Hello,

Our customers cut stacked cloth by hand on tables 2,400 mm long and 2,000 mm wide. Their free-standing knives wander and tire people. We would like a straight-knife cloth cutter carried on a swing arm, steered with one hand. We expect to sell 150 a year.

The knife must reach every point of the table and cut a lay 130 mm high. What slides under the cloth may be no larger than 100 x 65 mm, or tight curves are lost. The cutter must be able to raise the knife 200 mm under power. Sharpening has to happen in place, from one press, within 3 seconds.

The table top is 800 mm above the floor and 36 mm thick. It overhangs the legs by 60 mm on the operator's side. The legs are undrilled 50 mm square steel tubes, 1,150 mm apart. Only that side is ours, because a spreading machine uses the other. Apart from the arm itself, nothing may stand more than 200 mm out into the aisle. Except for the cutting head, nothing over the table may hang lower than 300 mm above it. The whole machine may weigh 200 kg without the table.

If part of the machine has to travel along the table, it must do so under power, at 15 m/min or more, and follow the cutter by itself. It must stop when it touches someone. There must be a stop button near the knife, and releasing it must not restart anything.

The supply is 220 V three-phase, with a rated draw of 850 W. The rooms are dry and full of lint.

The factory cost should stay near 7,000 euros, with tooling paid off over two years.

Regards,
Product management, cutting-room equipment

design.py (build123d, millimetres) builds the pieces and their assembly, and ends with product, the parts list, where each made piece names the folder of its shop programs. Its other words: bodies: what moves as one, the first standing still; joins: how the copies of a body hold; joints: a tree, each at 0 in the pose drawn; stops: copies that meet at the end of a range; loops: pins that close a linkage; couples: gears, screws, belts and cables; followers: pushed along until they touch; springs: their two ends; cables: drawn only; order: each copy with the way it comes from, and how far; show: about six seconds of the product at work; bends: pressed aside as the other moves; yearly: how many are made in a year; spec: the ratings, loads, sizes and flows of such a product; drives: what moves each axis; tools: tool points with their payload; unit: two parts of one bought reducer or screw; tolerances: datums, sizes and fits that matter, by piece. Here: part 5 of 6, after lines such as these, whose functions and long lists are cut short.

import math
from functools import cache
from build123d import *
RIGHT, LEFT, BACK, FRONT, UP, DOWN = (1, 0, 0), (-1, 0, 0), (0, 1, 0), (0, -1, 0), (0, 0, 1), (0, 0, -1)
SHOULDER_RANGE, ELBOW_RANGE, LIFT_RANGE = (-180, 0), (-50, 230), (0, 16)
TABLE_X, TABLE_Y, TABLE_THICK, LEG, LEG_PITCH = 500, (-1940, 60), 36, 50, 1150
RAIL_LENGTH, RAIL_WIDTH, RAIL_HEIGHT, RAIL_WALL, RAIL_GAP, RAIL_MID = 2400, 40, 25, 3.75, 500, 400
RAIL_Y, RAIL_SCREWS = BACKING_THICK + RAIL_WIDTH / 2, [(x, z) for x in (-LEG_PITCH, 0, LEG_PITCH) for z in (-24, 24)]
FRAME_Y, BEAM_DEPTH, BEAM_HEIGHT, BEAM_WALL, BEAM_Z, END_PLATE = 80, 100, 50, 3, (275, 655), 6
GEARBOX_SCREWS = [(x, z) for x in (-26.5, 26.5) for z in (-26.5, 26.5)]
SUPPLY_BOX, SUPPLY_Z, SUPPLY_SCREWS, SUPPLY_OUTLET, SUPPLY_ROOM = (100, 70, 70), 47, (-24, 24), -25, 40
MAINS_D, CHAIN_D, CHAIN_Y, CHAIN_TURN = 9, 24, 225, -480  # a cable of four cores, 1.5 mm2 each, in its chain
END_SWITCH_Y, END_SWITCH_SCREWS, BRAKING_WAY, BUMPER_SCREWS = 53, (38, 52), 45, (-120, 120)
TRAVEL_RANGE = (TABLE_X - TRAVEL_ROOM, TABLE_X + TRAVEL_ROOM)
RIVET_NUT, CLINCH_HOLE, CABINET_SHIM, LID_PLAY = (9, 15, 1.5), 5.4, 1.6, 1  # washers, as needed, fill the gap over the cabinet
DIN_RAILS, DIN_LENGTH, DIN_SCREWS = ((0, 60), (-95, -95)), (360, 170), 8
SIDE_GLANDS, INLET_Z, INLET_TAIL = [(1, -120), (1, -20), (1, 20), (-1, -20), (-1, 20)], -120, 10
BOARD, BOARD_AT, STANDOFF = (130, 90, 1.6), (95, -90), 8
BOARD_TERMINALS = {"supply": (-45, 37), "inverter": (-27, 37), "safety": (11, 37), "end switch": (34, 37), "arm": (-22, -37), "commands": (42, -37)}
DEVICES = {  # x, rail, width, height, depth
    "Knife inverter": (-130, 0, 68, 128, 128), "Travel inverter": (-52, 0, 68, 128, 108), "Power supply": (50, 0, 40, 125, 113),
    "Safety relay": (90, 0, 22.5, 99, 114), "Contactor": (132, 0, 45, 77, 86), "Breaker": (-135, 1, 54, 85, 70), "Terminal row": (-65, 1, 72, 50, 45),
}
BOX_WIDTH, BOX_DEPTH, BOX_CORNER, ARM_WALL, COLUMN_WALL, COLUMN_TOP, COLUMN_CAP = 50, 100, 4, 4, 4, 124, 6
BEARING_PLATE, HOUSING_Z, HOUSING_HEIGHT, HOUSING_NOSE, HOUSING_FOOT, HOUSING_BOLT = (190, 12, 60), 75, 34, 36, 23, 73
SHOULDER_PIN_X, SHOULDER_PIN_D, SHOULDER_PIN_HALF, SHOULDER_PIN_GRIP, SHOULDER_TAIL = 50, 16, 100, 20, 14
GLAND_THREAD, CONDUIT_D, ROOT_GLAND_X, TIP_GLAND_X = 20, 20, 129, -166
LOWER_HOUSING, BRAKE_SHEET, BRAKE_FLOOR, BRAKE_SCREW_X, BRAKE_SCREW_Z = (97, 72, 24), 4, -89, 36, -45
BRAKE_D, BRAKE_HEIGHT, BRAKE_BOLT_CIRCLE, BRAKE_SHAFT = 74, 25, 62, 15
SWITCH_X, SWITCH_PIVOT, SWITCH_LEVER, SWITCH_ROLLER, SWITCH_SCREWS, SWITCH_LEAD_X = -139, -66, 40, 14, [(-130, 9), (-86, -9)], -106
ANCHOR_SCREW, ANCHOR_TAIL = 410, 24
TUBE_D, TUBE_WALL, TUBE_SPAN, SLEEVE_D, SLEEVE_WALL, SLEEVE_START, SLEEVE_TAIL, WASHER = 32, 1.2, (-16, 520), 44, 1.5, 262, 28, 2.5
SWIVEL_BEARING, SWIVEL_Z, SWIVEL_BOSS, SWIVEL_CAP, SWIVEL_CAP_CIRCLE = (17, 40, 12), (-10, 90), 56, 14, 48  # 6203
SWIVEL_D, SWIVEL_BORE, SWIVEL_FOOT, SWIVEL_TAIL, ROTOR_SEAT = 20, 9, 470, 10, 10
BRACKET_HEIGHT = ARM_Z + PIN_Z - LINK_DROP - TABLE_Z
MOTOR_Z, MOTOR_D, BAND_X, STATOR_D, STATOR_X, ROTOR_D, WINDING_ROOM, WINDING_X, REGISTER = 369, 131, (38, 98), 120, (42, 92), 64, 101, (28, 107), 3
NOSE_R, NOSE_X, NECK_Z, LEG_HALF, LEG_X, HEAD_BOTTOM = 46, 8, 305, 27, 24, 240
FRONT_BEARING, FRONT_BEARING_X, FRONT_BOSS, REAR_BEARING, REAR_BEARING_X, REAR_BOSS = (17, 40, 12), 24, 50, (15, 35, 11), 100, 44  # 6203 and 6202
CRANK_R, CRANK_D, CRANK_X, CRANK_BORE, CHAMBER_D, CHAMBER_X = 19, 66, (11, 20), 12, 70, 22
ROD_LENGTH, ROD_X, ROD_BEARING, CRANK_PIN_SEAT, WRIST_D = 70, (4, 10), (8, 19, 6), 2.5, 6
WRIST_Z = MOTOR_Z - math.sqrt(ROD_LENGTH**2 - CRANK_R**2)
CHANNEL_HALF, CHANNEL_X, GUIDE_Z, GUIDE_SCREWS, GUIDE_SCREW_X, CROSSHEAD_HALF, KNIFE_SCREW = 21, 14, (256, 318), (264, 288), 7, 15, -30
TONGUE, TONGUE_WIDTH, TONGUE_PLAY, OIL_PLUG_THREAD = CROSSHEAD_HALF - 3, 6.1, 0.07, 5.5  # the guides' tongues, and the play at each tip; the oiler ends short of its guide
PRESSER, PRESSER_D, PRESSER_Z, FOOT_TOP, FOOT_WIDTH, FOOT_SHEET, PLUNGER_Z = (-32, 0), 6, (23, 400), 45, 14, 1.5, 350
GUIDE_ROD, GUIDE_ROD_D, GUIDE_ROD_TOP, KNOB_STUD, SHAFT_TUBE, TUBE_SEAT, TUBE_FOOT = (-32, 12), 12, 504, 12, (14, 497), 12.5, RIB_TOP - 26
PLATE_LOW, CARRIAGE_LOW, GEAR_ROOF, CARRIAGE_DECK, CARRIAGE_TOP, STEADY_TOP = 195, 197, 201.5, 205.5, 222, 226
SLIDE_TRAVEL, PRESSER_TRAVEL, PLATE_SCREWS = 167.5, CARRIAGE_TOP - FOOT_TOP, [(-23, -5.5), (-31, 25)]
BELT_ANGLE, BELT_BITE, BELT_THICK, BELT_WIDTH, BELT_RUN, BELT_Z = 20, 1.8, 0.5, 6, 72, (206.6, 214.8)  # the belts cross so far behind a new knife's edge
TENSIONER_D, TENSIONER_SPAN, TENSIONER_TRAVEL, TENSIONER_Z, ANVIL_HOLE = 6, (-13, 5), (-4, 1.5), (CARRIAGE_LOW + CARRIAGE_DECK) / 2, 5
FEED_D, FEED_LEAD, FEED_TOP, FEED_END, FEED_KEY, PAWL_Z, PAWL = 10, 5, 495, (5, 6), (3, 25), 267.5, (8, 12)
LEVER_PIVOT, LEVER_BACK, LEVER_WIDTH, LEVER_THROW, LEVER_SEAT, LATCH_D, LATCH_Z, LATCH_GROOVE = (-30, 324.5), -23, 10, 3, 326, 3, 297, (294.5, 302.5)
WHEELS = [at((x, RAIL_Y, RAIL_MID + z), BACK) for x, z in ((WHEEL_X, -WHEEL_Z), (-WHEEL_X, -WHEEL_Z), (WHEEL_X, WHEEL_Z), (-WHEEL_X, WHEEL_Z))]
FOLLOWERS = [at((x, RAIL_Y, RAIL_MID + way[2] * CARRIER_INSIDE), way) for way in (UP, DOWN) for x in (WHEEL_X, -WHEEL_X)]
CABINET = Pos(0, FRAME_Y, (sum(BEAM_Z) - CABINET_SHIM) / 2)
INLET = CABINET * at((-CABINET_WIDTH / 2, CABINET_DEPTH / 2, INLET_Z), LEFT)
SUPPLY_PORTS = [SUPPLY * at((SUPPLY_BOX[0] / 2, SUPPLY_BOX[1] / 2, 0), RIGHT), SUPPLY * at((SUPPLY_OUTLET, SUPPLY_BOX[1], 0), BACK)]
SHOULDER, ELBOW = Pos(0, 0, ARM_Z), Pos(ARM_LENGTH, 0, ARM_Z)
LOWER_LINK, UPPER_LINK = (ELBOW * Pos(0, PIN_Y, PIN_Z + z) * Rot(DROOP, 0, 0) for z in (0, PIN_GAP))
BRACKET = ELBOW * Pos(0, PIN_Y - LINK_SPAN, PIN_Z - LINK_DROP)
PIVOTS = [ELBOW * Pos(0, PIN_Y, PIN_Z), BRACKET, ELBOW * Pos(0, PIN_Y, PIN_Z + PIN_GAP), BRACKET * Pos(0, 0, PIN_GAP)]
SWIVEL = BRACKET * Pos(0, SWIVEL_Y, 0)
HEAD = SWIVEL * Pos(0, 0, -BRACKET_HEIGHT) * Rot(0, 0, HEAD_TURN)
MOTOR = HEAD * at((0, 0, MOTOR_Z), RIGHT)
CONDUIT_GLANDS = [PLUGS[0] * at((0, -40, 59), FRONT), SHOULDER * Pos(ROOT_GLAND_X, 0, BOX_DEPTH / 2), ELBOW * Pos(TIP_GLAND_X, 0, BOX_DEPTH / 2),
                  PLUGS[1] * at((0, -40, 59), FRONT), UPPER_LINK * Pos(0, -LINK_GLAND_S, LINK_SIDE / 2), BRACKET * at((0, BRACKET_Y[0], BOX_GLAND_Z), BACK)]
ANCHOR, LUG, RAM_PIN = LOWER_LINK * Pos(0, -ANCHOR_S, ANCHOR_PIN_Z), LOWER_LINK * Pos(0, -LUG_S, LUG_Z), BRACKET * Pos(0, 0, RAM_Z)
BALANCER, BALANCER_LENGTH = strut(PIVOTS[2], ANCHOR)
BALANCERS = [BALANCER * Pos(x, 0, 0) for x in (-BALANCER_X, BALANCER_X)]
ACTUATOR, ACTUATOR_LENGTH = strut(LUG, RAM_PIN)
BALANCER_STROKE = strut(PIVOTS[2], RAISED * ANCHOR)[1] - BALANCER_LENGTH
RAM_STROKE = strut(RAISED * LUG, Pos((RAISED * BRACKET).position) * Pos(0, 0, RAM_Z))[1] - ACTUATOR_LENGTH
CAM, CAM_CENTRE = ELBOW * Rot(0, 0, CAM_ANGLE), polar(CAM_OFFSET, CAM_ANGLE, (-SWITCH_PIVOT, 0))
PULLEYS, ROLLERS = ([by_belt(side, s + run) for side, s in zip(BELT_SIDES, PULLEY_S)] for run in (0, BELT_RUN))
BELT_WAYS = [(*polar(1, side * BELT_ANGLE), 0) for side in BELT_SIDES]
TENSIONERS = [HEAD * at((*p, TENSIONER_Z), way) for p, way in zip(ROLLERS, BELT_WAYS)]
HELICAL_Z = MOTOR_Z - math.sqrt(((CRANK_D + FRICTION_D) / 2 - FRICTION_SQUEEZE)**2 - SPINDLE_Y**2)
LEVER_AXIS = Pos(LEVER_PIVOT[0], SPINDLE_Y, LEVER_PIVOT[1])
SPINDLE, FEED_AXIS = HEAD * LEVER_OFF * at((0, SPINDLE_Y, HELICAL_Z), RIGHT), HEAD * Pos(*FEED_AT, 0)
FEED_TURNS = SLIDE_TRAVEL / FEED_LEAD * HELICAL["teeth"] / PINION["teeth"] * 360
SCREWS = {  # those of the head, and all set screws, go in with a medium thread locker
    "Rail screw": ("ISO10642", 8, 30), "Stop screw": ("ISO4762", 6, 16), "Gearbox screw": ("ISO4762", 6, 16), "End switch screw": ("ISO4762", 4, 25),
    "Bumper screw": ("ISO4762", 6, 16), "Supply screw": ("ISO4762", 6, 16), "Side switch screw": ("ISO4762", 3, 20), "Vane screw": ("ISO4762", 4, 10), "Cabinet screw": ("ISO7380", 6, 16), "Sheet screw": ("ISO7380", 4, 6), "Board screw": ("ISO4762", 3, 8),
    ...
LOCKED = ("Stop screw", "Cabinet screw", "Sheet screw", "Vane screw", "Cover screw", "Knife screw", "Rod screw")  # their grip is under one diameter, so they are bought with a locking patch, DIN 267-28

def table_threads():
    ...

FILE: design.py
# ---------------------------------------------------------------- product

def these(text):
    """'Rail-1:2, Deck' names Rail-1, Rail-2 and Deck-1."""
    names = []
    for item in text.split(", "):
        name, _, numbers = item.partition("-")
        first, _, last = (numbers or "1").partition(":")
        names += [f"{name}-{k}" for k in range(int(first), int(last or first) + 1)]
    return names


def joined(how, *pairs):
    """Each pair is 'copies | copies': one to one, or several to one."""
    sides = [[these(side) for side in pair.split(" | ")] for pair in pairs]
    return [[a, others[k * len(others) // len(ones)], how] for ones, others in sides for k, a in enumerate(ones)]


def point(frame, *p):
    return [round(v, 4) for v in (frame * Pos(*(p or (0, 0, 0)))).position]


def heading(frame, way):
    return [round(v, 6) for v in (frame * Pos(*way)).position - frame.position]


def put(text, way=None, travel=30, frame=Location()):
    names = [text] if text[0] == "@" else these(text)
    return {"put": names, "from": heading(frame, way), "travel": travel} if way else {"put": names}


def group(name, *steps):
    return {"group": name, "steps": list(steps)}


def made(material, finish, *names, **more):
    return {name: {"folder": name.lower().replace(" ", "_"), "material": material, "finish": finish, **more} for name in names}


def bought(what, finish, *names, **more):
    return {name: {"bought": what, "finish": finish, **more} for name in names}


def thread(male, d, pitch, start, end):
    return {"male": male, "d": d, "pitch": pitch, "from": list(start), "to": list(end)}


def male(d, pitch, z0, z1):
    return [thread(True, d, pitch, (0, 0, z0), (0, 0, z1))]


def female(d, pitch, z0, z1):
    return [thread(False, d, pitch, (0, 0, z0), (0, 0, z1))]


def joint(name, kind, on, frame, way=UP, moves=None, **more):
    return {"name": name, "type": kind, "on": on, "moves": moves or name, "at": point(frame), "axis": heading(frame, way), **more}


def loop(body, frame, *stations):
    """A free length of cable through (point, direction) pairs."""
    return [[body, point(frame, *p), heading(frame, Vector(*way).normalized())] for p, way in stations]


def laid(d, body, frame, *corners):
    """A cable laid from corner to corner, with bends of over three diameters' radius."""
    points = [Vector(*p) for p in corners]
    ways = [(b - a).normalized() for a, b in zip(points, points[1:])]
    stations = [(points[0], ways[0])]
    for p, a, b in zip(points[1:], ways, ways[1:]):
        reach = max(3.15 * d * math.tan(math.radians(a.get_angle(b)) / 2), d)
        stations += [(p - a * reach, a), (p + b * reach, b)]
    return loop(body, frame, *stations, (points[-1], ways[-1]))


def cable(d, *runs, finish="black rubber"):
    return {"d": d, "finish": finish, "through": [station for run in runs for station in run]}


def wired(d, body, frame, *corners):
    return cable(d, laid(d, body, frame, *corners))


def terminal(name, way, across, depth):
    """A terminal on the top (1) or bottom (-1) of a cabinet device."""
    x, rail, _, height, _ = DEVICES[name]
    return x + across, depth, DIN_RAILS[rail][1] + way * height / 2


def duct(d, start, z, end, *between):
    """A lead in the cabinet from terminal to terminal, along the height z."""
    return wired(d, "trolley", CABINET, start, (*start[:2], z), *between, (*end[:2], between[-1][2] if between else z), end)


def board_pad(name):
    x, z = BOARD_TERMINALS[name]
    return BOARD_AT[0] + x, STANDOFF + BOARD[2], BOARD_AT[1] + z


def along_chain():
    """The supply follows the trolley in a closed cable chain that rolls on the floor, long enough for the whole travel."""
    low, high = CHAIN_D / 2 + 1, INLET.position.Z
    radius = (high - low) / 2
    return [*loop("table", SUPPLY_PORTS[1], ((0, 0, 27), UP)), *loop("table", Location(), *[((x, CHAIN_Y, low), LEFT) for x in (TABLE_X - 150, CHAIN_TURN)]),
            *loop("trolley", Location(), ((CHAIN_TURN - radius, CHAIN_Y, low + radius), UP), *[((x, CHAIN_Y, high), RIGHT) for x in (CHAIN_TURN, -370)]), *loop("trolley", INLET, ((0, 0, 27), DOWN))]


def over_shoulder(u=0, v=0):
    """The way from the column's plug into the inner arm, so far off the conduit's middle."""
    return [*loop("trolley", CONDUIT_GLANDS[0], ((u, v, -10), UP), ((u, v, 27), UP)),
            *loop("inner arm", SHOULDER, ((62, u - 42, 178 + v), (1, 0, -0.25)), ((ROOT_GLAND_X + v, u, 100), DOWN), ((ROOT_GLAND_X + v, u, MOUTH), DOWN))]


def over_elbow(u=0):
    """The way from the inner arm to the upper link's plug."""
    return [*loop("inner arm", ELBOW, ((TIP_GLAND_X, u, MOUTH), UP), ((-164, 50 + u, 188), (0.12, 0.5, 1)), ((-102, 95 + u, 306), (1, -0.15, 0.7))),
            *loop("upper link", CONDUIT_GLANDS[3], ((-u, 0, 27), DOWN), ((-u, 0, -10), DOWN))]


def over_lift(u=0):
    """The crown of the arch from the upper link to the control box, which leaves slack for the whole lift."""
    return loop("end bracket", BRACKET, ((u, 92, 235), (0, -0.55, 1)), ((u, 42, 255), (0, -1, -0.2)))


def in_arm(d, u, v, *corners):
    """A lead from the column's plug through the conduit and along the inner arm."""
    return over_shoulder(u, v)[:-1] + laid(d, "inner arm", SHOULDER, (ROOT_GLAND_X + v, u, MOUTH), *corners)


WHITE, BLUE, NAVY, SLATE, GREY = "#d9dad4 paint", "#3f92dc paint", "#27408f paint", "#3e5560 paint", "#a9adb0 paint"
S235, C45, FREE_STEEL, SHEET, ALLOY, CAST_ALLOY, ACETAL = "mild steel S235", "steel C45", "free-cutting steel 11SMnPb30", "steel DC01", "aluminium 6061-T6", "aluminium A356", "acetal (POM)"
BRIGHT = "polished aluminium"
SIDES, BELTS = (("left", 1, LEFT), ("right", 2, RIGHT)), ((1, "Far"), (2, "Near"))
WRIST = HEAD * Pos(0, 0, WRIST_Z)

pieces = {
    **bought("cutting table, 2400 x 2000 module", "#d8ccbc plastic", "Table top", material="MDF", prop=True, grams=90000),
    **bought("cutting table, 2400 x 2000 module", GREY, "Table frame", material=S235, grams=60000, threads=[thread(False, 8, 1.25, p, p + Vector(0, -24, 0)) for p in table_threads()] + [
        thread(False, 6, 1, (TABLE_X, 0, SUPPLY_Z + z), (TABLE_X, -16, SUPPLY_Z + z)) for z in SUPPLY_SCREWS]),
    **made(S235, GREY, "Rail", "Backing bar"),
    **made(S235, "zinc steel", "End stop", "Spring anchor", "Shoulder vane"),
    **made(C45, "zinc steel", "Stop arm"),
    **made(S235, WHITE, "Bottom beam", "Top beam", "End plate", "Wheel carrier", "Wheel guard", "Deck", "Column foot", "Column", "Column cap", "Bearing plate", "Root block", "Inner arm", "Elbow block",
           "Brake bracket", "Lower link", "Upper link", "Link eye", "Actuator lug", "Screw block", "Hanger", "Hanger sleeve"),
    **made(S235, "blackened steel", "Shoulder housing", "Lower housing", "Shoulder spacer", "Inner spacer", "Outer spacer"),
    **made(S235, "chrome", "Balancer tube", "Elbow cam", "Handle bracket", "Base plate", "Sharpener lever", "Leg steady"),
    **made(S235, NAVY, "Balancer sleeve"),
    **made(C45, "steel", "Wheel axle", "Link pin", "Top pin", "Anchor pin", "Crank", "Crank pin", "Lever spindle", "Helical gear", "Pulley gear", "Far pulley", "Near pulley"),
    **made(C45, "steel", "Shoulder shaft", threads=male(35, 1.5, HOUSING_Z + HOUSING_HEIGHT, HOUSING_Z + HOUSING_HEIGHT + SHOULDER_TAIL)),
    **made(C45, "chrome", "Swivel shaft", threads=male(17, 1, BRACKET_HEIGHT + SWIVEL_Z[1], BRACKET_HEIGHT + SWIVEL_Z[1] + SWIVEL_TAIL)),
    **made(C45, "chrome", "Guide rod", threads=male(5, 0.8, GUIDE_ROD_TOP + 2, GUIDE_ROD_TOP + KNOB_STUD)),
    **made("alloy steel 42CrMo4", "steel", "Shoulder pin", "Elbow spindle", "Motor shaft", "Standard"),
    **made(FREE_STEEL, "chrome", "Tube plug", "Shaft tube", "Tensioner", "Roller pin"),
    **made(SHEET, WHITE, "Cabinet", "Cabinet lid"),
    **made(SHEET, BLUE, "Upper cover", "Lower cover", "Control cover"),
    **made("aluminium 5052-H32", "#d4d5d8 paint", "Control panel"),
    **made("aluminium 3003-H14", BRIGHT, "Fan cover"),
    **made(ALLOY, WHITE, "Post", "End bracket", "Back plate", "Plug pad"),
    **made(ALLOY, "aluminium", "Swivel housing", "Swivel cap"),
    **made(ALLOY, "#4a8fe0 paint", "Stator band"),
    **made("aluminium 7075-T6", "aluminium", "Connecting rod", "Crosshead"),
    **made(CAST_ALLOY, BRIGHT, "Head frame", "Rear housing", "Sharpener housing", "Gear cover"),
    **made("cast iron", SLATE, "Elbow dome"),
    **made("phosphor bronze", "bronze", "Sleeve bush", "Guide ring", "Crosshead guide", "Helical pinion", "Shaft gear"),
    **made("phosphor bronze", "nickel", "Carriage"),
    **made("brass C260", "nickel", "Carriage plate"),
    **made(C45, "blackened steel", "Presser leg"),
    **made(SHEET, "nickel", "Presser foot"),
    **made(ACETAL, "black plastic", "Handle", "Turning knob", "Rod knob", "Belt roller", "Elbow ring"),
    **made("spring steel", "steel", "Balancer spring", "Lever spring", "Tension spring"),
    **made("spring steel", "steel", "Far shoe", "Near shoe", flexible=True),
    **made("FR4", "green", "Relay board"),
    **{name: {"bought": f"{kind} M{d}x{length}" + " with thread lock" * (name in LOCKED), "finish": "zinc steel" if kind == "ISO4017" else "blackened steel"} for name, (kind, d, length) in SCREWS.items()},
    **{name: {"bought": what} for name, what in {
        "Axle nut": "ISO4032 M20", "Follower nut": "ISO4032 M12x1.5", "Panel nut": "ISO4032 M3", "Axle clip": "DIN6799 12", "Pin clip": "DIN6799 9",
        "Pin washer": "ISO7089 M12", "Cabinet washer": "ISO7089 M6", "Housing dowel": "ISO2338 8x20", "Foot washer": "ISO7089 M12", "Knife washer": "DIN137 M4", "Standoff": "STANDOFF M3x8", "Clinch nut": "CLINCH M4", "Earth stud": "STUD M4x10", "Earth nut": "ISO4032 M4",
        "Panel stud": "STUD M3x8", "Anchor screw": f"ROD M10x{ANCHOR_SCREW}", "Handle stud": "ROD M8x30",
        "Elbow dowel": "ISO2338 5x12", "Lug pin": "ISO2338 8x28", "Standard dowel": "ISO2338 4x16", "Block dowel": "ISO2338 4x20", "Lever pin": "ISO2338 4x20", "Wrist pin": "ISO2338 6x12"}.items()},
    **bought("ISO4032 M10", "blackened steel", "Anchor nut"),
    **bought("ISO4035 M10", "blackened steel", "Jam nut"),
    **bought("rivet nut M6, flat head", "zinc steel", "Rivet nut", material="cold-heading steel C10C", threads=female(6, 1, -6, -RIVET_NUT[1])),
    **bought("toothed ring terminal M4", "nickel", "Earth tag", material="phosphor bronze"),
    **bought("hardened dowel pin ISO 8734, 6 x 40", "steel", "Stop arm pin", material="bearing steel 100Cr6"),
    **bought("hardened dowel pin ISO 8734, 3 x 30", "steel", "Latch pin", material="bearing steel 100Cr6"),
    **bought("hardened dowel pin ISO 8735, 8 x 50", "steel", "Post pin", material="bearing steel 100Cr6"),
    **bought("hardened dowel pin ISO 8735, 8 x 45", "steel", "Ram pin", material="bearing steel 100Cr6"),
    # These four ball bearings are of the greased and sealed kind, 2RS
    **bought("BEARING 6203", "steel", "Swivel inner ring", "Swivel outer ring", "Front inner ring", "Front outer ring"),
    **bought("BEARING 6202", "steel", "Rear inner ring", "Rear outer ring"),
    **bought("BEARING 698", "steel", "Rod inner ring", "Rod outer ring"),
    **bought("flanged ball bearing F6001-2RS, 12 x 28 x 8", "steel", "Link inner ring", "Link outer ring", material="bearing steel 100Cr6"),
    **bought("tapered roller bearing 32007, 35 x 62 x 18", "steel", "Shoulder cone", "Shoulder cup", material="bearing steel 100Cr6"),
    **bought("tapered roller bearing 32006, 30 x 55 x 17", "steel", "Elbow cone", "Elbow cup", material="bearing steel 100Cr6"),
    **bought("lip seal 42 x 55 x 7", "black rubber", "Shoulder seal", material="rubber NBR"),
    **bought("lip seal 30 x 47 x 7", "black rubber", "Elbow seal", material="rubber NBR"),
    **bought("self-locking shaft nut GUK M35 x 1.5", "steel", "Shoulder nut", material=C45, threads=female(35, 1.5, 0, 12)),
    **bought("self-locking shaft nut GUK M17 x 1", "steel", "Swivel nut", material=C45, threads=female(17, 1, 0, 8.7)),
    **bought("shim washer DIN 988, 12 x 18 x 0.5", "steel", "Link shim", material=SHEET),
    **bought("shim washer DIN 988, 45 x 55 x 0.5", "steel", "Elbow shim", material=SHEET),
    **bought("shim washer DIN 988, 35 x 45 x 0.5", "steel", "Shoulder shim", material=SHEET),
    **bought("gap-type wave spring that clings to a bore of 35, to preload a 6202", "steel", "Bearing washer", material="spring steel"),
    **bought("shim washer DIN 988, 8 x 11 x 1", "steel", "Crank shim", material=SHEET),
    **bought("parallel key DIN 6885, 5 x 5 x 25", "steel", "Wheel key", material=C45),
    **bought("parallel key DIN 6885, 4 x 4 x 10", "steel", "Crank key", material=C45),
    **bought("parallel key DIN 6885, 3 x 3 x 25", "steel", "Feed key", material=C45),
    **bought("self-reversing lead screw 10 x 5, stroke 167.5, with keyway and pawl", "steel", "Feed screw", "Feed pawl", material="alloy steel 42CrMo4"),
    **bought("sintered bronze bush 6 x 8 x 6", "bronze", "Wrist bush", material="sintered bronze"),
    **bought("sintered bronze bush 10 x 12 x 25", "bronze", "Gear bush", material="sintered bronze"),
    **bought("sintered bronze bush 10 x 12 x 20", "bronze", "Screw bush", material="sintered bronze"),
    **bought("wrapped bronze bush 12 x 14 x 50", "bronze", "Long rod bush", material="phosphor bronze"),
    **bought("wrapped bronze bush 12 x 14 x 20", "bronze", "Short rod bush", material="phosphor bronze"),
    **bought("polyurethane buffer 20 x 15 with M6 stud", "black rubber", "Buffer", material="TPU", threads=male(6, 1, 0, -8)),
    **bought("polyurethane wheel 100 x 30 with ball bearings", "steel", "Wheel hub", material=C45),
    **bought("polyurethane wheel 100 x 30 with ball bearings", "#b5442c plastic", "Wheel", material="TPU", grams=520),
    **bought("polyurethane drive wheel 100 x 30, keyed steel hub", "#b5442c plastic", "Drive wheel", material="TPU", grams=700),
    **bought("cam follower KR32", "steel", "Follower stud", material="bearing steel 100Cr6", threads=male(12, 1.5, 8, 23)),
    **bought("cam follower KR32", "steel", "Follower ring", material="bearing steel 100Cr6"),
    **{name: spec for hand, case in (("right", "Gear motor"), ("left", "Left gear motor")) for what in [f"worm gear motor 220 V 120 W, 20:1, with brake, {hand}-hand"] for name, spec in {
        **bought(what, SLATE, case, material=CAST_ALLOY, grams=5600, threads=[thread(False, 6, 1, (x, 0, z), (x, 12, z)) for x, z in GEARBOX_SCREWS]),
        **bought(what, "steel", f"{case} shaft", material=C45, grams=300)}.items()},
    **bought("inductive proximity switch 24 V, PNP, NO, 200 mA, range 4", "#d9a514 plastic", "Side switch", material="PBT-GF30", grams=20),
    **bought("inductive end switch 24 V, NC, range 4", "#d9a514 plastic", "End switch", material="PBT-GF30", grams=40),

    **bought("safety bumper 380 x 90 x 70 with NC contact, 24 V", "black rubber", "Bumper", material="rubber EPDM", grams=700, threads=[thread(False, 6, 1, (END_PLATE, 0, z), (END_PLATE + 14, 0, z)) for z in BUMPER_SCREWS]),
    **bought("soft push-on cap for a tube of 44", "#1f2f86 plastic", "Sleeve cap", material="TPE"),
    **bought("self-adhesive foam strip 8 x 4, closed cells", "black rubber", "Lid seal", material="rubber EPDM", grams=7),
    **bought("rubber grommet 25 / 19", "black rubber", "Trunk grommet", material="rubber EPDM"),
    **bought("rubber grommet 12 / 6", "black rubber", "Link grommet", "Column grommet", material="rubber EPDM"),
    **bought("cable gland M16 x 1.5", "black plastic", "Cabinet gland", material="PA6", threads=male(16, 1.5, 0, -8)),
    **bought("lock nut for a gland, M16 x 1.5", "black plastic", "Gland nut", material="PA6", threads=female(16, 1.5, 0, 5)),
    **bought("cable gland M12 x 1.5", "black plastic", "Motor gland", material="PA6", threads=male(12, 1.5, 0, -8)),
    **bought("conduit gland M20 x 1.5", "black plastic", "Conduit gland", material="PA6", threads=male(GLAND_THREAD, 1.5, 0, -8)),
    **bought("mains inlet socket 3P + E, 220 V 16 A", GREY, "Mains inlet", material="PA6-GF30 V0", threads=male(25, 1.5, 0, -INLET_TAIL)),
    **bought("enclosed three-pole isolator 220 V 16 A, lockable", GREY, "Supply box", material="PC V0", grams=350, threads=[
        thread(False, 25, 1.5, *[(SUPPLY_BOX[0] / 2 - d, SUPPLY_BOX[1] / 2, 0) for d in (0, INLET_TAIL + 1)]), thread(False, 25, 1.5, *[(SUPPLY_OUTLET, SUPPLY_BOX[1] - d, 0) for d in (0, INLET_TAIL + 1)])]),
    **bought("gland M25 x 1.5 for a closed cable chain, with cord grip", "black plastic", "Chain gland", material="PA6", threads=male(25, 1.5, 0, -INLET_TAIL)),
    **bought("lock nut for a gland, M25 x 1.5", "black plastic", "Inlet nut", material="PA6", threads=female(25, 1.5, 0, 6)),
    **bought("DIN rail 35 x 7.5 x 360", "zinc steel", "Long DIN rail", material=SHEET),
    **bought("DIN rail 35 x 7.5 x 170", "zinc steel", "Short DIN rail", material=SHEET),
    **{name: {"bought": f"{what}, with rail clip", "finish": finish, "material": "PC-ABS V0", "grams": grams} for name, what, finish, grams in (
        ("Knife inverter", "inverter 220 V 750 W 4.2 A with power limit, for 55 C", "#3a3d42 plastic", 1100), ("Travel inverter", "inverter 220 V 400 W 2.5 A with power limit, for 55 C", "#3a3d42 plastic", 900),
        ("Power supply", "power supply 220 V to 24 V 6.5 A", "aluminium", 600), ("Safety relay", "safety relay 24 V, monitored reset, one contact delayed by 1 s", "#e0b800 plastic", 200), ("Contactor", "contactor 9 A, coil 24 V", "#d0d0d0 plastic", 350),
        ("Breaker", "three-pole circuit breaker and isolator 10 A", "white plastic", 330), ("Terminal row", "two-tier terminal row, 28 ways with earth", "#9a9d98 plastic", 150))},
    **bought("25-pole heavy-duty connector 250 V 10 A", GREY, "Plug base", material="aluminium A380", grams=110),
    **bought("25-pole heavy-duty connector 250 V 10 A", GREY, "Plug hood", material="aluminium A380", grams=130, threads=[thread(False, GLAND_THREAD, 1.5, (0, -40, 59), (0, -30, 59))]),
    **bought("25-pole heavy-duty connector 250 V 10 A", "zinc steel", "Plug latch", material=SHEET, grams=25),
    **bought("4-pole heavy-duty connector 400 V 16 A", GREY, "Motor plug base", material="aluminium A380", grams=90),
    **bought("4-pole heavy-duty connector 400 V 16 A", GREY, "Motor plug hood", material="aluminium A380", grams=100, threads=[thread(False, 12, 1.5, (0, -26, 51), (0, -16, 51))]),
    **bought("4-pole heavy-duty connector 400 V 16 A", "zinc steel", "Motor plug latch", material=SHEET, grams=25),
    **bought("spring-applied brake, released by 24 V 11 W, 5 N m", "#a09a6a metal", "Brake", material=S235, grams=520),
    **bought("spring-applied brake, released by 24 V 11 W, 5 N m", "steel", "Brake hub", material=S235, grams=120, threads=[thread(False, 4, 0.7, *[(x, 0, BRAKE_FLOOR - BRAKE_HEIGHT - 4) for x in (16, BRAKE_SHAFT / 2)])]),
    **bought("round connector GX16, 2-pole, socket with plug", "nickel", "Brake plug", material="zinc", grams=25, threads=male(16, 1, 0, -6)),
    **bought("roller lever limit switch 250 V 5 A", "#5f7f8a paint", "Limit switch", material="zinc", grams=120),
    **bought("roller lever limit switch 250 V 5 A", "steel", "Switch lever", material=SHEET, grams=20),
    **{name: {"bought": "self-locking screw actuator 24 V 3 A, 3500 N, 25 stroke, with adjustable end switches", "finish": finish, "material": ALLOY, "grams": grams} for name, finish, grams in (
        ("Actuator gearbox", "black plastic", 140), ("Actuator tube", "aluminium", 180), ("Actuator motor", "zinc steel", 340), ("Actuator rod", "steel", 170))},
    **bought("slip ring, 4 ways, 400 V 10 A, with ribbed spigot", "black plastic", "Slip ring", material="PC V0", grams=90),
    **bought("slip ring, 4 ways, 400 V 10 A, with ribbed spigot", "black plastic", "Slip ring rotor", material="PC V0", grams=15),
    **bought("shrouded two-tier terminal strip, finger-safe IP20, 16 ways, 300 V 15 A", "black plastic", "Terminal strip", material="PA6 V0", grams=40),
    **bought("changeover rocker switch 250 V 10 A with snap-in clips", "white plastic", "Rocker frame", material="PA6 V0"),
    **bought("changeover rocker switch 250 V 10 A with snap-in clips", "#2e9e46 plastic", "Rocker", material="PC"),
    **bought("legend plate for 22 mm controls", "black plastic", "Legend plate", material="ABS"),
    **bought("ring nut M22 x 1 for panel controls", "black plastic", "Control nut", material="PA6", threads=female(22, 1, 0, 5)),
    **{name: spec for what, body, knob, finish in (("selector switch 22 mm, three positions and a fourth with spring return, 250 V 3 A", "Selector", "Selector knob", "black plastic"), ("four-way joystick switch 22 mm, 250 V 3 A", "Joystick", "Joystick lever", "black plastic"),
                                                   ("latching stop button 22 mm, NC, 250 V 3 A", "Stop switch", "Stop button", "#e8641b plastic"))
       for name, spec in {**bought(what, "chrome", body, material="PA6 V0", grams=45, threads=male(22, 1, 0, -14)), **bought(what, finish, knob, material="PA6")}.items()},
    **bought("induction motor stator and rotor, 220 V 550 W, 2800 rpm, with thermal cut-out", "copper", "Stator", material=SHEET, grams=3400),
    **bought("induction motor stator and rotor, 220 V 550 W, 2800 rpm, with thermal cut-out", "steel", "Rotor", material=SHEET, grams=1050),
    **bought("spacer sleeve 4.5 x 7 x 22.5", "aluminium", "Fan cover spacer", material=ALLOY),
    **bought("rubber bush 9.5 x 12.4 x 6", "black rubber", "Lead bush", material="rubber EPDM"),
    **bought("motor fan wheel 66, bore 10", "black plastic", "Fan", material="PA6"),
    **bought("blank aluminium rating plate 46 x 42 x 0.5", "aluminium", "Rating plate", material="aluminium 1050-H14", flexible=True),
    **bought("grooved pin with round head ISO 8746, 2 x 4", "blackened steel", "Plate pin", material="cold-heading steel C10C"),
    **bought("oil plug M8 with felt wick", "nickel", "Oil plug", material="brass C360", threads=male(8, 1.25, 0, -OIL_PLUG_THREAD)),
    **bought("straight knife, high-speed steel, 254 x 12 x 0.45", "steel", "Knife", material="tool steel O1"),
    **bought("spring plunger M4 with plastic pin, 10 N", "blackened steel", "Presser plunger", material=FREE_STEEL, threads=male(4, 0.7, 1, 11)),
    **bought("rubber friction wheel 36 x 5.5, bonded to a steel hub, bore 9", "steel", "Friction hub", material=FREE_STEEL),
    **bought("rubber friction wheel 36 x 5.5, bonded to a steel hub, bore 9", "black rubber", "Friction wheel", material="rubber NBR"),
    **bought("abrasive belt 6 x 174", "#8a7f68 fabric", "Far belt", "Near belt", material="fabric"),
}

bodies = {
    "table": "Table top, Table frame",
    "trolley": "Bottom beam, Top beam, End plate-1:2, Wheel carrier-1:2, Wheel guard-1:4, Deck, Wheel axle-1:2, Axle nut-1:2, Wheel hub-1:2, Axle clip-1:2, Follower stud-1:4, Follower nut-1:4, Gear motor, Left gear motor, "
               "Gearbox screw-1:8, End switch-1:2, End switch screw-1:4, Bumper-1:2, Bumper screw-1:4, Rivet nut-1:4, Cabinet, Clinch nut-1:8, Earth stud-1:2, Earth tag-1:2, Earth nut-1:2, Cabinet screw-1:4, "
               "Trunk grommet, Cabinet gland-1:5, Gland nut-1:5, Chain gland-2, Cabinet washer-1:2, "
               f"Inlet nut, Long DIN rail, Short DIN rail, Sheet screw-1:8, {', '.join(DEVICES)}, Standoff-1:6, Relay board, Board screw-1:6, Cabinet lid, Lid seal, Column foot, Column, Column cap, "
               "Foot washer-1:4, Foot bolt-1:4, Jacking screw-1:4, Bearing plate, Shoulder housing-1:2, Housing bolt-1:4, Buffer-5:8, Shoulder seal-1:2, Shoulder cup-1:2, Upper cover, Lower cover, "
               "Housing dowel-1:4, Side switch-1:2, Side switch screw-1:4, Column grommet, Cover screw-1:8, Plug base, Plug hood, Plug latch, Plug screw-1:4, Conduit gland",
    "drive wheel 1": "Gear motor shaft, Wheel key-1, Drive wheel-1, Axle clip-3",
    "drive wheel 2": "Left gear motor shaft, Wheel key-2, Drive wheel-2, Axle clip-4",
    **{f"wheel {k}": f"Wheel-{k}" for k in (1, 2)},
    **{f"follower {k}": f"Follower ring-{k}" for k in (1, 2, 3, 4)},
    "inner arm": "Root block, Inner arm, Elbow block, Shoulder pin, Shoulder shaft, Shoulder nut, Shoulder cone-1:2, Shoulder spacer-1:2, Conduit gland-2:3, Elbow dowel-1:4, Elbow cup-1:2, "
                 "Elbow seal-1:2, Elbow dome, Dome bolt-1:2, Lower housing, Lower housing bolt-1:2, Brake bracket, Bracket screw-1:4, Brake, Brake screw-1:4, Brake plug, "
                 "Limit switch, Switch screw-1:2, Elbow shim, Elbow ring-1:2, Shoulder shim-1:2, Shoulder vane, Vane screw-1:2, Earth tag-4, Earth screw",
    "switch lever": "Switch lever",
    "post": "Post, Post pin, Elbow spindle, Elbow cone-1:2, Stop arm, Stop arm pin, Brake hub, Hub screw, Elbow cam, Cam screw, Link pin, Top pin, Pin clip, Pin clip-4:5, Pin washer-1:2, "
            "Link inner ring-1:2, Link inner ring-5:6, Link shim-1:2, Link shim-5:6",
    "lower link": "Lower link, Link eye-1:2, Link outer ring-1:4, Actuator lug, Lug pin, Screw block-1:2, Spring anchor, Anchor screw, Anchor nut-1:2, Jam nut, Anchor pin, Pin clip-6:7, Pin washer-3:4",
    "upper link": "Upper link, Link eye-3:4, Link outer ring-5:8, Link grommet, Plug base-2, Plug hood-2, Plug latch-2, Plug screw-5:8, Conduit gland-4:5",
    **{f"{side} tube": f"Balancer tube-{k}, Tube plug-{k}, Guide ring-{k}, Balancer spring-{k}" for side, k, _ in SIDES},
    **{f"{side} sleeve": f"Balancer sleeve-{k}, Sleeve bush-{k}, Sleeve cap-{k}" for side, k, _ in SIDES},
    "actuator": "Actuator gearbox, Actuator tube, Actuator motor",
    "ram": "Actuator rod",
    "end bracket": "End bracket, Ram pin, Link pin-2:3, Pin clip-2:3, Link inner ring-3:4, Link inner ring-7:8, Link shim-3:4, Link shim-7:8, Back plate, Plate screw-1:4, Conduit gland-6, "
                   "Swivel housing, Swivel screw-1:4, Swivel outer ring-1:2, Outer spacer, Swivel cap, Slip ring, Slip ring screw-1:3, Terminal strip, Strip screw-1:2, Control cover, "
                   "Cover screw-9:12, Control panel, Panel stud-1:2, Panel nut-1:2, Rocker frame, Rocker, Legend plate-1:3, Selector, Selector knob, Joystick, Joystick lever, Stop switch, "
                   "Stop button, Control nut-1:3, Earth stud-3, Earth tag-3, Earth nut-3, Earth tag-5, Earth screw-2",
    "head": "Swivel shaft, Swivel inner ring-1:2, Inner spacer, Swivel nut, Slip ring rotor, Hanger, Hanger sleeve, Lead bush, Sleeve screw-1:2, Hanger screw-1:4, Plug pad, Motor plug base, Motor plug hood, "
            "Motor plug latch, Motor gland, Pad screw-1:4, Head frame, Oil plug-1:2, Stator band, Rating plate, Plate pin-1:2, Stator, Rear housing, Tie bolt-1:4, Front outer ring, Rear outer ring, Bearing washer, Fan cover spacer-1:3, Fan cover, Fan cover screw-1:3, "
            "Crosshead guide-1:2, Guide screw-1:4, Handle bracket, Block screw-1:3, Block dowel-1:2, Standard, Standard screw-1:2, Standard dowel-1:2, Base plate, Base screw, Handle stud, Handle, Sharpener housing, Lid screw-1:2, "
            "Short lid screw-1:2, Gear cover, Gear cover screw-1:3, Presser plunger, Gear bush, Screw bush-1:2, Shaft tube, Long rod bush, Short rod bush, Lever pin, Lever spring, Feed pawl, Pawl screw",
    "crank": "Motor shaft, Rotor, Front inner ring, Rear inner ring, Fan, Turning knob, Crank key, Crank, Crank pin, Crank screw, Crank shim, Rod inner ring",
    "rod": "Connecting rod, Rod outer ring, Wrist bush",
    "knife": "Crosshead, Wrist pin, Knife, Knife washer, Knife screw",
    "presser": "Presser leg, Presser foot",
    "sharpener lever": "Sharpener lever, Lever spindle, Latch pin",
    "pinion": "Helical pinion, Friction hub, Friction wheel",
    "helical gear": "Helical gear, Feed key",
    "feed screw": "Feed screw, Shaft gear",
    "carriage": "Carriage, Carriage plate, Carriage screw-1:2, Leg steady, Guide rod, Rod knob, Rod screw, Far shoe, Near shoe, Shoe screw-1:2, Tension spring-1:2, Far belt, Near belt",
    **{f"{name.lower()} pulley": f"{name} pulley, Pulley gear-{k}" for k, name in BELTS},
    **{f"tensioner {k}": f"Tensioner-{k}, Roller pin-{k}" for k, _ in BELTS},
    **{f"roller {k}": f"Belt roller-{k}" for k, _ in BELTS},
}

joins = [
    # MIG welds, in jigs
    *joined("weld", "Backing bar-1:2 | Rail-1:2", "End plate-1:2 | Top beam", "End plate-1:2 | Bottom beam", "Wheel carrier-1:2 | Top beam", "Wheel carrier-1:2 | Bottom beam", "Deck | Top beam",
            "Wheel guard-1:4 | Wheel carrier-1:2",
            "Column foot, Column cap, Bearing plate | Column", "Root block, Elbow block | Inner arm", "Link eye-1:2, Actuator lug, Screw block-1:2 | Lower link", "Link eye-3:4 | Upper link",
            "Hanger sleeve | Hanger"),
    *joined("solder", "Presser foot | Presser leg"),  # silver brazed with a torch
    *joined("press", "Standoff-1:6, Clinch nut-1:8, Earth stud | Cabinet", "Earth stud-2 | Cabinet lid", "Shoulder cup-1:2 | Shoulder housing-1:2",
            "Shoulder seal-1:2 | Shoulder housing-1:2", "Shoulder pin | Root block", "Housing dowel-1:4 | Bearing plate",
            "Elbow dowel-1:4 | Elbow block", "Elbow cone-1:2 | Elbow spindle", "Elbow cup-1, Elbow seal-1 | Elbow dome", "Elbow cup-2, Elbow seal-2 | Lower housing",
            "Stop arm pin | Stop arm", "Post pin | Post", "Link outer ring-1:8 | Link eye-1:4", "Lug pin | Actuator lug", "Ram pin | End bracket", "Tube plug-1:2 | Balancer tube-1:2",
            "Guide ring-1:2 | Balancer tube-1:2", "Sleeve bush-1:2 | Balancer sleeve-1:2", "Sleeve cap-1:2 | Balancer sleeve-1:2", "Slip ring rotor | Swivel shaft", "Panel stud-1:2, Earth stud-3 | Control cover",
            "Stator, Plate pin-1:2 | Stator band", "Bearing washer | Rear housing", "Rotor, Front inner ring, Rear inner ring, Fan, Turning knob, Crank | Motor shaft", "Rod outer ring, Wrist bush | Connecting rod",
            "Wrist pin | Crosshead", "Standard dowel-1:2, Block dowel-1:2 | Handle bracket", "Lever spindle, Latch pin | Sharpener lever", "Friction hub | Helical pinion", "Feed key | Helical gear",
            "Gear bush, Screw bush-1:2, Shaft tube, Long rod bush, Short rod bush, Lever pin | Sharpener housing", "Shaft gear | Feed screw", "Pulley gear-1:2 | Far pulley, Near pulley",
            "Roller pin-1:2 | Tensioner-1:2", "Lead bush | Hanger sleeve"),
    *joined("crimp", "Rivet nut-1:2 | Bottom beam", "Rivet nut-3:4 | Top beam"),
    # Each device hooks onto its rail from the front and is held by its own sprung clip, so one is changed alone
    *joined("clamp", f"{', '.join(list(DEVICES)[:5])} | Long DIN rail", "Breaker, Terminal row | Short DIN rail"),
    *joined("snap", "Rocker frame | Control panel"),
    *joined("rests", "Table top | Table frame"),  # the table comes with its top screwed on
]

joints = [
    joint("travel", "slide", "table", Pos(0, RAIL_Y, RAIL_MID), RIGHT, "trolley", range=TRAVEL_RANGE),
    *[joint(f"drive wheel {k}", "hinge", "trolley", place) for k, place in enumerate(WHEELS[:2], 1)],
    *[joint(f"wheel {k}", "hinge", "trolley", place) for k, place in enumerate(WHEELS[2:], 1)],
    *[joint(f"follower {k}", "hinge", "trolley", place * Pos(0, 0, -8)) for k, place in enumerate(FOLLOWERS, 1)],
    joint("shoulder", "hinge", "trolley", SHOULDER, UP, "inner arm", range=SHOULDER_RANGE),
    joint("elbow", "hinge", "inner arm", ELBOW, UP, "post", range=ELBOW_RANGE),
    joint("switch lever", "hinge", "inner arm", ELBOW * Pos(SWITCH_PIVOT, 0, BOX_DEPTH / 2 + 20), range=(-14, 12)),
    joint("lift", "hinge", "post", PIVOTS[0], LEFT, "lower link", range=LIFT_RANGE),
    joint("upper link", "hinge", "post", PIVOTS[2], LEFT),
    joint("end bracket", "hinge", "lower link", BRACKET, LEFT),
    *[joint(f"{side} tube", "hinge", "post", frame, LEFT) for (side, _, _), frame in zip(SIDES, BALANCERS)],
    *[joint(f"{side} sleeve", "slide", f"{side} tube", frame * Pos(0, 0, SLEEVE_START), range=(BALANCER_STROKE, 0)) for (side, _, _), frame in zip(SIDES, BALANCERS)],
    joint("actuator", "hinge", "lower link", LUG, LEFT),
    joint("ram", "slide", "actuator", ACTUATOR * Pos(0, 0, 150), range=(0, RAM_STROKE)),
    joint("swivel", "hinge", "end bracket", SWIVEL * Pos(0, 0, sum(SWIVEL_Z) / 2), UP, "head"),
    joint("crank", "hinge", "head", MOTOR * Pos(0, 0, FRONT_BEARING_X + 6)),
    joint("rod", "hinge", "crank", MOTOR * Pos(-CRANK_R, 0, sum(ROD_X) / 2)),
    joint("knife", "slide", "head", WRIST * Pos(GUIDE_SCREW_X, 0, 0), range=[MOTOR_Z - ROD_LENGTH + r - WRIST_Z for r in (-CRANK_R, CRANK_R)]),
    joint("presser", "slide", "head", HEAD * Pos(*PRESSER, NECK_Z), range=(0, PRESSER_TRAVEL), holds_by=these("Presser plunger, Presser leg")),
    joint("sharpener lever", "hinge", "head", HEAD * LEVER_AXIS, FRONT, range=(0, LEVER_THROW)),
    # The friction wheel is a clutch: parked, it stands 1.3 off the crank's rim; with the lever pressed, the crank turns it. Its range is the way down, and the screw's other groove is the way back
    joint("sharpen", "hinge", "sharpener lever", SPINDLE, DOWN, "pinion", range=(0, FEED_TURNS), after={"sharpener lever": LEVER_THROW}, holds_by=these("Latch pin, Guide rod")),
    joint("helical gear", "hinge", "head", FEED_AXIS * Pos(0, 0, HELICAL_Z - 10)),
    joint("feed screw", "slide", "helical gear", FEED_AXIS * Pos(0, 0, HELICAL_Z - 10), range=(-SLIDE_TRAVEL, 0)),
    joint("carriage", "slide", "head", HEAD * Pos(*GUIDE_ROD, PAWL_Z), range=(-SLIDE_TRAVEL, 0)),
    *[joint(f"{name.lower()} pulley", "hinge", "carriage", HEAD * Pos(*p, GEAR_ROOF + 2)) for (_, name), p in zip(BELTS, PULLEYS)],
    *[joint(f"tensioner {k}", "slide", "carriage", place, range=(TENSIONER_TRAVEL[0], 0)) for k, place in enumerate(TENSIONERS, 1)],
    *[joint(f"roller {k}", "hinge", f"tensioner {k}", HEAD * Pos(*p, BELT_Z[1])) for k, p in enumerate(ROLLERS, 1)],
]


def link_steps(name, k):
    """A link's tube and eyes; k is 0 for the lower link."""
    return [put(name), put(f"Link eye-{2 * k + 1}", BACK, 15, LOWER_LINK), put(f"Link eye-{2 * k + 2}", FRONT, 15, LOWER_LINK)]


def link_bearings(k):
    return [put(f"Link outer ring-{n}, Link inner ring-{n}", (LEFT, RIGHT)[(n + 1) % 2], 12) for n in range(4 * k + 1, 4 * k + 5)]


def on_head(text, way=None, travel=30):
    return put(text, way, travel, HEAD)


order = [
    put("Table top, Table frame"),
    *[step for k in (1, 2) for step in (group(f"rail {k}", put(f"Rail-{k}"), put(f"Backing bar-{k}", FRONT)), put(f"@rail {k}", BACK, 80))],
    put("Rail screw-1:12", BACK, 40), put("Supply box", BACK), put("Supply screw-1:2", BACK, 85), put("Mains inlet", RIGHT), put("Chain gland-1", BACK),
    group("trolley", put("Top beam"), put("End plate-1", RIGHT), put("End plate-2", LEFT), put("Bottom beam", BACK, 110), put("Wheel carrier-1:2", FRONT), put("Wheel guard-1:4", FRONT, 65), put("Deck", UP), put("Rivet nut-1:2", UP), put("Rivet nut-3:4", DOWN),
          put("Wheel axle-1:2", FRONT, 40), put("Axle nut-1:2", BACK), *[put(f"Wheel hub-{k}, Wheel-{k}", FRONT, 40) for k in (1, 2)], put("Axle clip-1:2", LEFT),
          put("Gear motor, Gear motor shaft", BACK, 80), put("Left gear motor, Left gear motor shaft", BACK, 80), put("Gearbox screw-1:8", FRONT, 20), put("Wheel key-1:2", RIGHT, 10),
          put("Drive wheel-1:2", FRONT, 40), put("Axle clip-3:4", LEFT),
          *[put(f"Follower stud-{k}, Follower ring-{k}", DOWN if k < 3 else UP, 24) for k in (1, 2, 3, 4)], put("Follower nut-1:2", UP), put("Follower nut-3:4", DOWN),
          put("End switch-1:2", UP), put("End switch screw-1:4", UP), put("Bumper-1", RIGHT), put("Bumper-2", LEFT), put("Bumper screw-1:2", LEFT), put("Bumper screw-3:4", RIGHT)),
    put("@trolley", LEFT, 1200),
    put("End stop-1:2", UP), put("End stop-3:4", DOWN), put("Stop screw-1:4", DOWN), put("Stop screw-5:8", UP), put("Buffer-1, Buffer-4", LEFT), put("Buffer-2:3", RIGHT),
    group("cabinet", put("Cabinet"), put("Standoff-1:6, Clinch nut-1:4, Earth stud", FRONT, 12), put("Clinch nut-5:6", RIGHT), put("Clinch nut-7:8", LEFT), put("Earth tag", BACK), put("Earth nut", BACK)),
    put("@cabinet", BACK, 120), put("Cabinet washer-1:2", BACK, 60), put("Cabinet screw-1:2", UP), put("Cabinet screw-3:4", DOWN), put("Trunk grommet", DOWN, 15),
    put("Cabinet gland-1:3", RIGHT), put("Gland nut-1:3", LEFT, 10), put("Cabinet gland-4:5, Chain gland-2", LEFT), put("Gland nut-4:5, Inlet nut", RIGHT, 18),
    group("upper row", put("Long DIN rail"), *[put(name, RIGHT, 360) for name in list(DEVICES)[:5]]), put("@upper row", BACK, 160),
    group("lower row", put("Short DIN rail"), put("Breaker", RIGHT, 170), put("Terminal row", RIGHT, 110)), put("@lower row", BACK, 160), put("Sheet screw-1:4", BACK),
    put("Relay board", BACK, 160), put("Board screw-1:6", BACK),
    group("lid", put("Cabinet lid"), put("Earth stud-2", BACK), put("Earth tag-2", FRONT), put("Earth nut-2", FRONT), put("Lid seal", FRONT)), put("@lid", BACK), put("Sheet screw-5:6", LEFT), put("Sheet screw-7:8", RIGHT),
    group("column", put("Column"), put("Column foot", DOWN), put("Column cap", UP), put("Bearing plate", FRONT)), put("@column", BACK, 180), put("Jacking screw-1:4", UP), put("Foot washer-1:4", UP), put("Foot bolt-1:4", UP, 32),
    put("Housing dowel-1:4", FRONT), put("Column grommet", FRONT),
    *[step for k, inward in ((1, DOWN), (2, UP)) for step in (group(f"shoulder housing {k}", put(f"Shoulder housing-{k}"), put(f"Shoulder seal-{k}", inward)), put(f"@shoulder housing {k}", FRONT))],
    put("Housing bolt-1:4", FRONT, 40), put("Buffer-5:8", FRONT), put("Side switch-1:2", DOWN), put("Side switch screw-1:4", DOWN),
    group("inner arm", put("Inner arm"), put("Root block", LEFT), put("Elbow block", RIGHT), put("Shoulder pin", UP, 155), put("Elbow dowel-1:2", UP), put("Elbow dowel-3:4", DOWN)),
    put("@inner arm", FRONT, 90), *[put(text, out, 65) for k, out in ((1, UP), (2, DOWN)) for text in (f"Shoulder spacer-{k}", f"Shoulder shim-{k}", f"Shoulder cup-{k}, Shoulder cone-{k}")],
    put("Shoulder shaft", DOWN, 250), put("Shoulder nut", UP), put("Shoulder vane", DOWN), put("Vane screw-1:2", DOWN), put("Upper cover, Lower cover", FRONT, 150),
    put("Cover screw-1:2, Cover screw-7:8", LEFT), put("Cover screw-3:6", RIGHT), put("Plug base, Plug hood, Plug latch", UP), put("Plug screw-1:4", UP, 12), put("Conduit gland", FRONT, 12),
    # The elbow's bearings come apart: the cones are pressed onto the spindle, and the cups into their housings on the bench
    group("spindle", put("Elbow spindle"), put("Elbow cone", UP, 110)), put("@spindle", UP, 180), put("Elbow cone-2", DOWN, 100), put("Elbow ring-1", UP, 110),
    group("dome", put("Elbow dome"), put("Elbow seal", UP), put("Elbow shim", DOWN), put("Elbow cup", DOWN)), put("@dome", UP, 110), put("Dome bolt-1:2", UP), put("Elbow ring-2", DOWN, 100),
    group("lower housing", put("Lower housing"), put("Elbow seal-2", DOWN), put("Elbow cup-2", UP)), put("@lower housing", DOWN, 100),
    put("Stop arm", DOWN, 70), put("Stop arm pin", RIGHT, 50), put("Lower housing bolt-1:2", DOWN, 45), put("Brake bracket", DOWN, 90), put("Bracket screw-1:2", FRONT), put("Bracket screw-3:4", BACK),
    put("Brake, Brake hub", DOWN, 40), put("Brake screw-1:4", DOWN, 35), put("Hub screw", RIGHT, 12), put("Brake plug", DOWN),
    put("Earth tag-4", UP, 100), put("Earth screw", UP, 105), put("Conduit gland-2:3", UP),
    put("Limit switch, Switch lever", UP), put("Switch screw-1:2", UP, 35), put("Elbow cam", UP, 75), put("Cam screw", RIGHT, frame=CAM),
    group("rotor", on_head("Motor shaft"), on_head("Rotor", RIGHT, 110), on_head("Crank key", BACK, 8), on_head("Rear inner ring, Rear outer ring", RIGHT, 50)),
    group("stator", on_head("Stator band"), on_head("Stator", RIGHT, 75), on_head("Rating plate", FRONT), on_head("Plate pin-1:2", FRONT)),
    group("rear", on_head("Rear housing"), on_head("Bearing washer", LEFT)),
    group("lever", on_head("Sharpener lever"), put("Helical pinion", UP, 30, SPINDLE), put("Friction hub, Friction wheel", UP, 10, SPINDLE), put("Lever spindle", UP, 60, SPINDLE)),
    group("knife slide", on_head("Connecting rod"), on_head("Rod outer ring, Rod inner ring", LEFT, 10), on_head("Wrist bush", LEFT, 10), on_head("Crosshead", DOWN, 20),
          on_head("Wrist pin", LEFT, 15), on_head("Knife", BACK, 20), on_head("Knife washer", BACK, 10), on_head("Knife screw", BACK, 10), on_head("Crosshead guide-1", BACK, 10), on_head("Crosshead guide-2", FRONT, 10)),
    group("standard", on_head("Standard"), on_head("Handle bracket", UP, 40), on_head("Standard dowel-1:2", BACK), on_head("Standard screw-1:2", BACK), on_head("Block dowel-1:2", UP), on_head("Base plate", DOWN), on_head("Base screw", DOWN),
          on_head("Handle stud", RIGHT), on_head("Handle", RIGHT)),
    group("helical gear", on_head("Helical gear"), on_head("Feed key", DOWN, 30)),
    group("carriage", on_head("Carriage"), on_head("Far pulley", UP, 15), on_head("Near pulley", UP, 15), on_head("Feed screw", UP, 15), on_head("Pulley gear-1", DOWN, 10), on_head("Pulley gear-2", DOWN, 10),
          on_head("Shaft gear", DOWN, 10), on_head("Carriage plate", DOWN, 10), on_head("Carriage screw-1:2", DOWN), on_head("Leg steady", UP), on_head("Guide rod", UP, 35), on_head("Rod screw", DOWN),
          *[step for (k, name), way in zip(BELTS, BELT_WAYS) for step in (
              on_head(f"Tension spring-{k}", way, 40), on_head(f"Tensioner-{k}", way), on_head(f"Belt roller-{k}", UP), on_head(f"Roller pin-{k}", UP), on_head(f"{name} shoe", UP), on_head(f"Shoe screw-{k}", UP),
              {"put": [f"{name} belt-1"], "in_place": "wound"})]),
    group("presser", on_head("Presser leg"), on_head("Presser foot", LEFT, 60)),
    group("sharpener", on_head("Sharpener housing"), on_head("Long rod bush", DOWN, 55), on_head("Short rod bush", UP), on_head("Lever spring", UP), on_head("@lever", RIGHT, 60), on_head("Lever pin", BACK),
          on_head("Gear bush", DOWN, 70), on_head("Screw bush-1", DOWN), {"put": ["@helical gear"], "path": [heading(HEAD, (0, -1.7, 0)), heading(HEAD, (60, 0, 0))]}, on_head("Screw bush-2", UP, 85),
          on_head("@carriage", DOWN, 285), on_head("Latch pin", BACK, 40), on_head("Feed pawl", BACK), on_head("Pawl screw", BACK),
          on_head("Shaft tube", UP, 115), on_head("Rod knob", UP), on_head("@presser", DOWN, 210), on_head("Presser plunger", LEFT)),
    group("hanger", on_head("Hanger"), on_head("Hanger sleeve", UP), on_head("Lead bush", RIGHT, 10)),
    # The crank is pressed on while the shaft's bare tail can stand on the press's table. The crank's shim is laid over the pin's seat with grease, and the knife slide is lowered onto it
    group("head", on_head("Head frame"), on_head("Oil plug-1", FRONT), on_head("Oil plug-2", BACK), on_head("Front outer ring, Front inner ring", RIGHT), on_head("@rotor", RIGHT, 40), on_head("Crank", LEFT), on_head("@stator", RIGHT, 125),
          on_head("@rear", RIGHT, 60), on_head("Tie bolt-1:4", RIGHT, 85), on_head("Fan", RIGHT), on_head("Fan cover spacer-1:3", RIGHT), on_head("Fan cover", RIGHT, 40), on_head("Fan cover screw-1:3", RIGHT, 35), on_head("Turning knob", RIGHT),
          on_head("Crank shim", LEFT), on_head("@knife slide", LEFT), on_head("Crank pin", LEFT), on_head("Crank screw", LEFT), on_head("Guide screw-1:2", BACK), on_head("Guide screw-3:4", FRONT),
          {"put": ["@standard"], "path": [heading(HEAD, (0, 0, -6)), heading(HEAD, (70, 0, 0))]}, on_head("Block screw-1:3", DOWN), on_head("@sharpener", LEFT, 110), on_head("Lid screw-1:2, Short lid screw-1:2", LEFT, 50),
          on_head("Gear cover", LEFT), on_head("Gear cover screw-1:3", LEFT),
          on_head("@hanger", UP), on_head("Hanger screw-1:4", UP), on_head("Plug pad", UP), on_head("Motor plug base, Motor plug hood, Motor plug latch", UP), on_head("Pad screw-1:4", UP, 22),
          on_head("Motor gland", LEFT, 10)),
    group("lower link", *link_steps("Lower link", 0), put("Actuator lug", UP, frame=LOWER_LINK), put("Screw block-1:2", DOWN, frame=LOWER_LINK), *link_bearings(0), put("Spring anchor", DOWN, frame=LOWER_LINK),
          put("Anchor screw", FRONT, 415, LOWER_LINK), put("Anchor nut-1", BACK, 20, LOWER_LINK), put("Anchor nut-2", FRONT, 20, LOWER_LINK), put("Jam nut", FRONT, 20, LOWER_LINK), put("Anchor pin", LEFT, 100),
          put("Actuator gearbox, Actuator tube, Actuator motor, Actuator rod", UP), put("Lug pin", LEFT, 35)),
    group("upper link", *link_steps("Upper link", 1), *link_bearings(1), put("Link grommet", DOWN, 10, UPPER_LINK), put("Plug base-2, Plug hood-2, Plug latch-2", UP, frame=UPPER_LINK),
          *[{"put": these(text), "path": [heading(UPPER_LINK, (0, 0, 9)), [x, 0, 0]]} for text, x in (("Plug screw-5:6", 40), ("Plug screw-7:8", -40))],
          put("Conduit gland-4", BACK, 12, UPPER_LINK), put("Conduit gland-5", UP, frame=UPPER_LINK)),
    # The balancers go on with the anchor run back to the near block and the springs all but slack. A loose drift holds each spring's eye in line with the cross holes, until the pin
    # pushes it out; the ends are shut afterwards, and the anchor screw then draws both springs out together. They are listed here as they finally stand
    *[group(f"{side} tube", put(f"Balancer tube-{k}"), put(f"Sleeve bush-{k}", UP, 270, BALANCER), put(f"Guide ring-{k}", UP, frame=BALANCER), put(f"Balancer spring-{k}", UP, 530, BALANCER),
            put(f"Balancer sleeve-{k}", UP, 600, BALANCER)) for side, k, _ in SIDES],
    group("swivel", put("Swivel housing"), put("Swivel outer ring-1, Swivel inner ring-1", UP, 110), put("Outer spacer", UP, 100), put("Inner spacer", UP, 100), put("Swivel outer ring-2, Swivel inner ring-2", UP),
          put("Swivel shaft", DOWN, 120), put("Swivel nut", UP), put("Swivel cap", UP), put("Slip ring, Slip ring rotor", UP), put("Slip ring screw-1:3", UP)),
    group("control cover", put("Control cover"), put("Panel stud-1:2", FRONT), put("Earth stud-3", UP), put("Earth tag-3", DOWN), put("Earth nut-3", DOWN),
          put("Control panel", BACK, 160), put("Panel nut-1:2", BACK), put("Rocker frame, Rocker", FRONT), put("Legend plate-1:3", FRONT),
          put("Selector, Selector knob", FRONT, 50), put("Joystick, Joystick lever", FRONT, 50), put("Stop switch, Stop button", FRONT, 50), put("Control nut-1:3", BACK, 50)),
    group("outer arm", put("Post"), put("@lower link", FRONT, 60), put("@upper link", FRONT, 60), put("Link shim-1:2, Link shim-5:6", FRONT, 40), put("Link pin, Top pin", LEFT, 100),
          put("End bracket", FRONT, 60), put("Link shim-3:4, Link shim-7:8", BACK), put("Link pin-2:3", LEFT, 65), put("Pin clip-1:3", DOWN, 20), put("Ram pin", RIGHT, 50),
          put("Back plate", FRONT), put("Plate screw-1:4", FRONT), put("Conduit gland-6", BACK, 12), put("Terminal strip", FRONT), put("Strip screw-1:2", FRONT), put("Earth tag-5", FRONT), put("Earth screw-2", FRONT),
          put("@swivel", FRONT), put("Swivel screw-1:4", FRONT, 80),
          put("@control cover", FRONT, 160), put("Cover screw-9:10", LEFT), put("Cover screw-11:12", RIGHT), put("@head", DOWN, 100), on_head("Sleeve screw-1", FRONT, 12), on_head("Sleeve screw-2", BACK, 12),
          *[step for side, k, way in SIDES for step in (put(f"Pin washer-{k}, Pin washer-{k + 2}", way, 60), put(f"@{side} tube", way, 60))], put("Pin clip-4:7", DOWN, 20),
          put("Tube plug-1:2", DOWN, frame=BALANCER), put("Sleeve cap-1:2", UP, 15, BALANCER)),
    put("@outer arm", UP, 70), put("Post pin", RIGHT, 55),
]
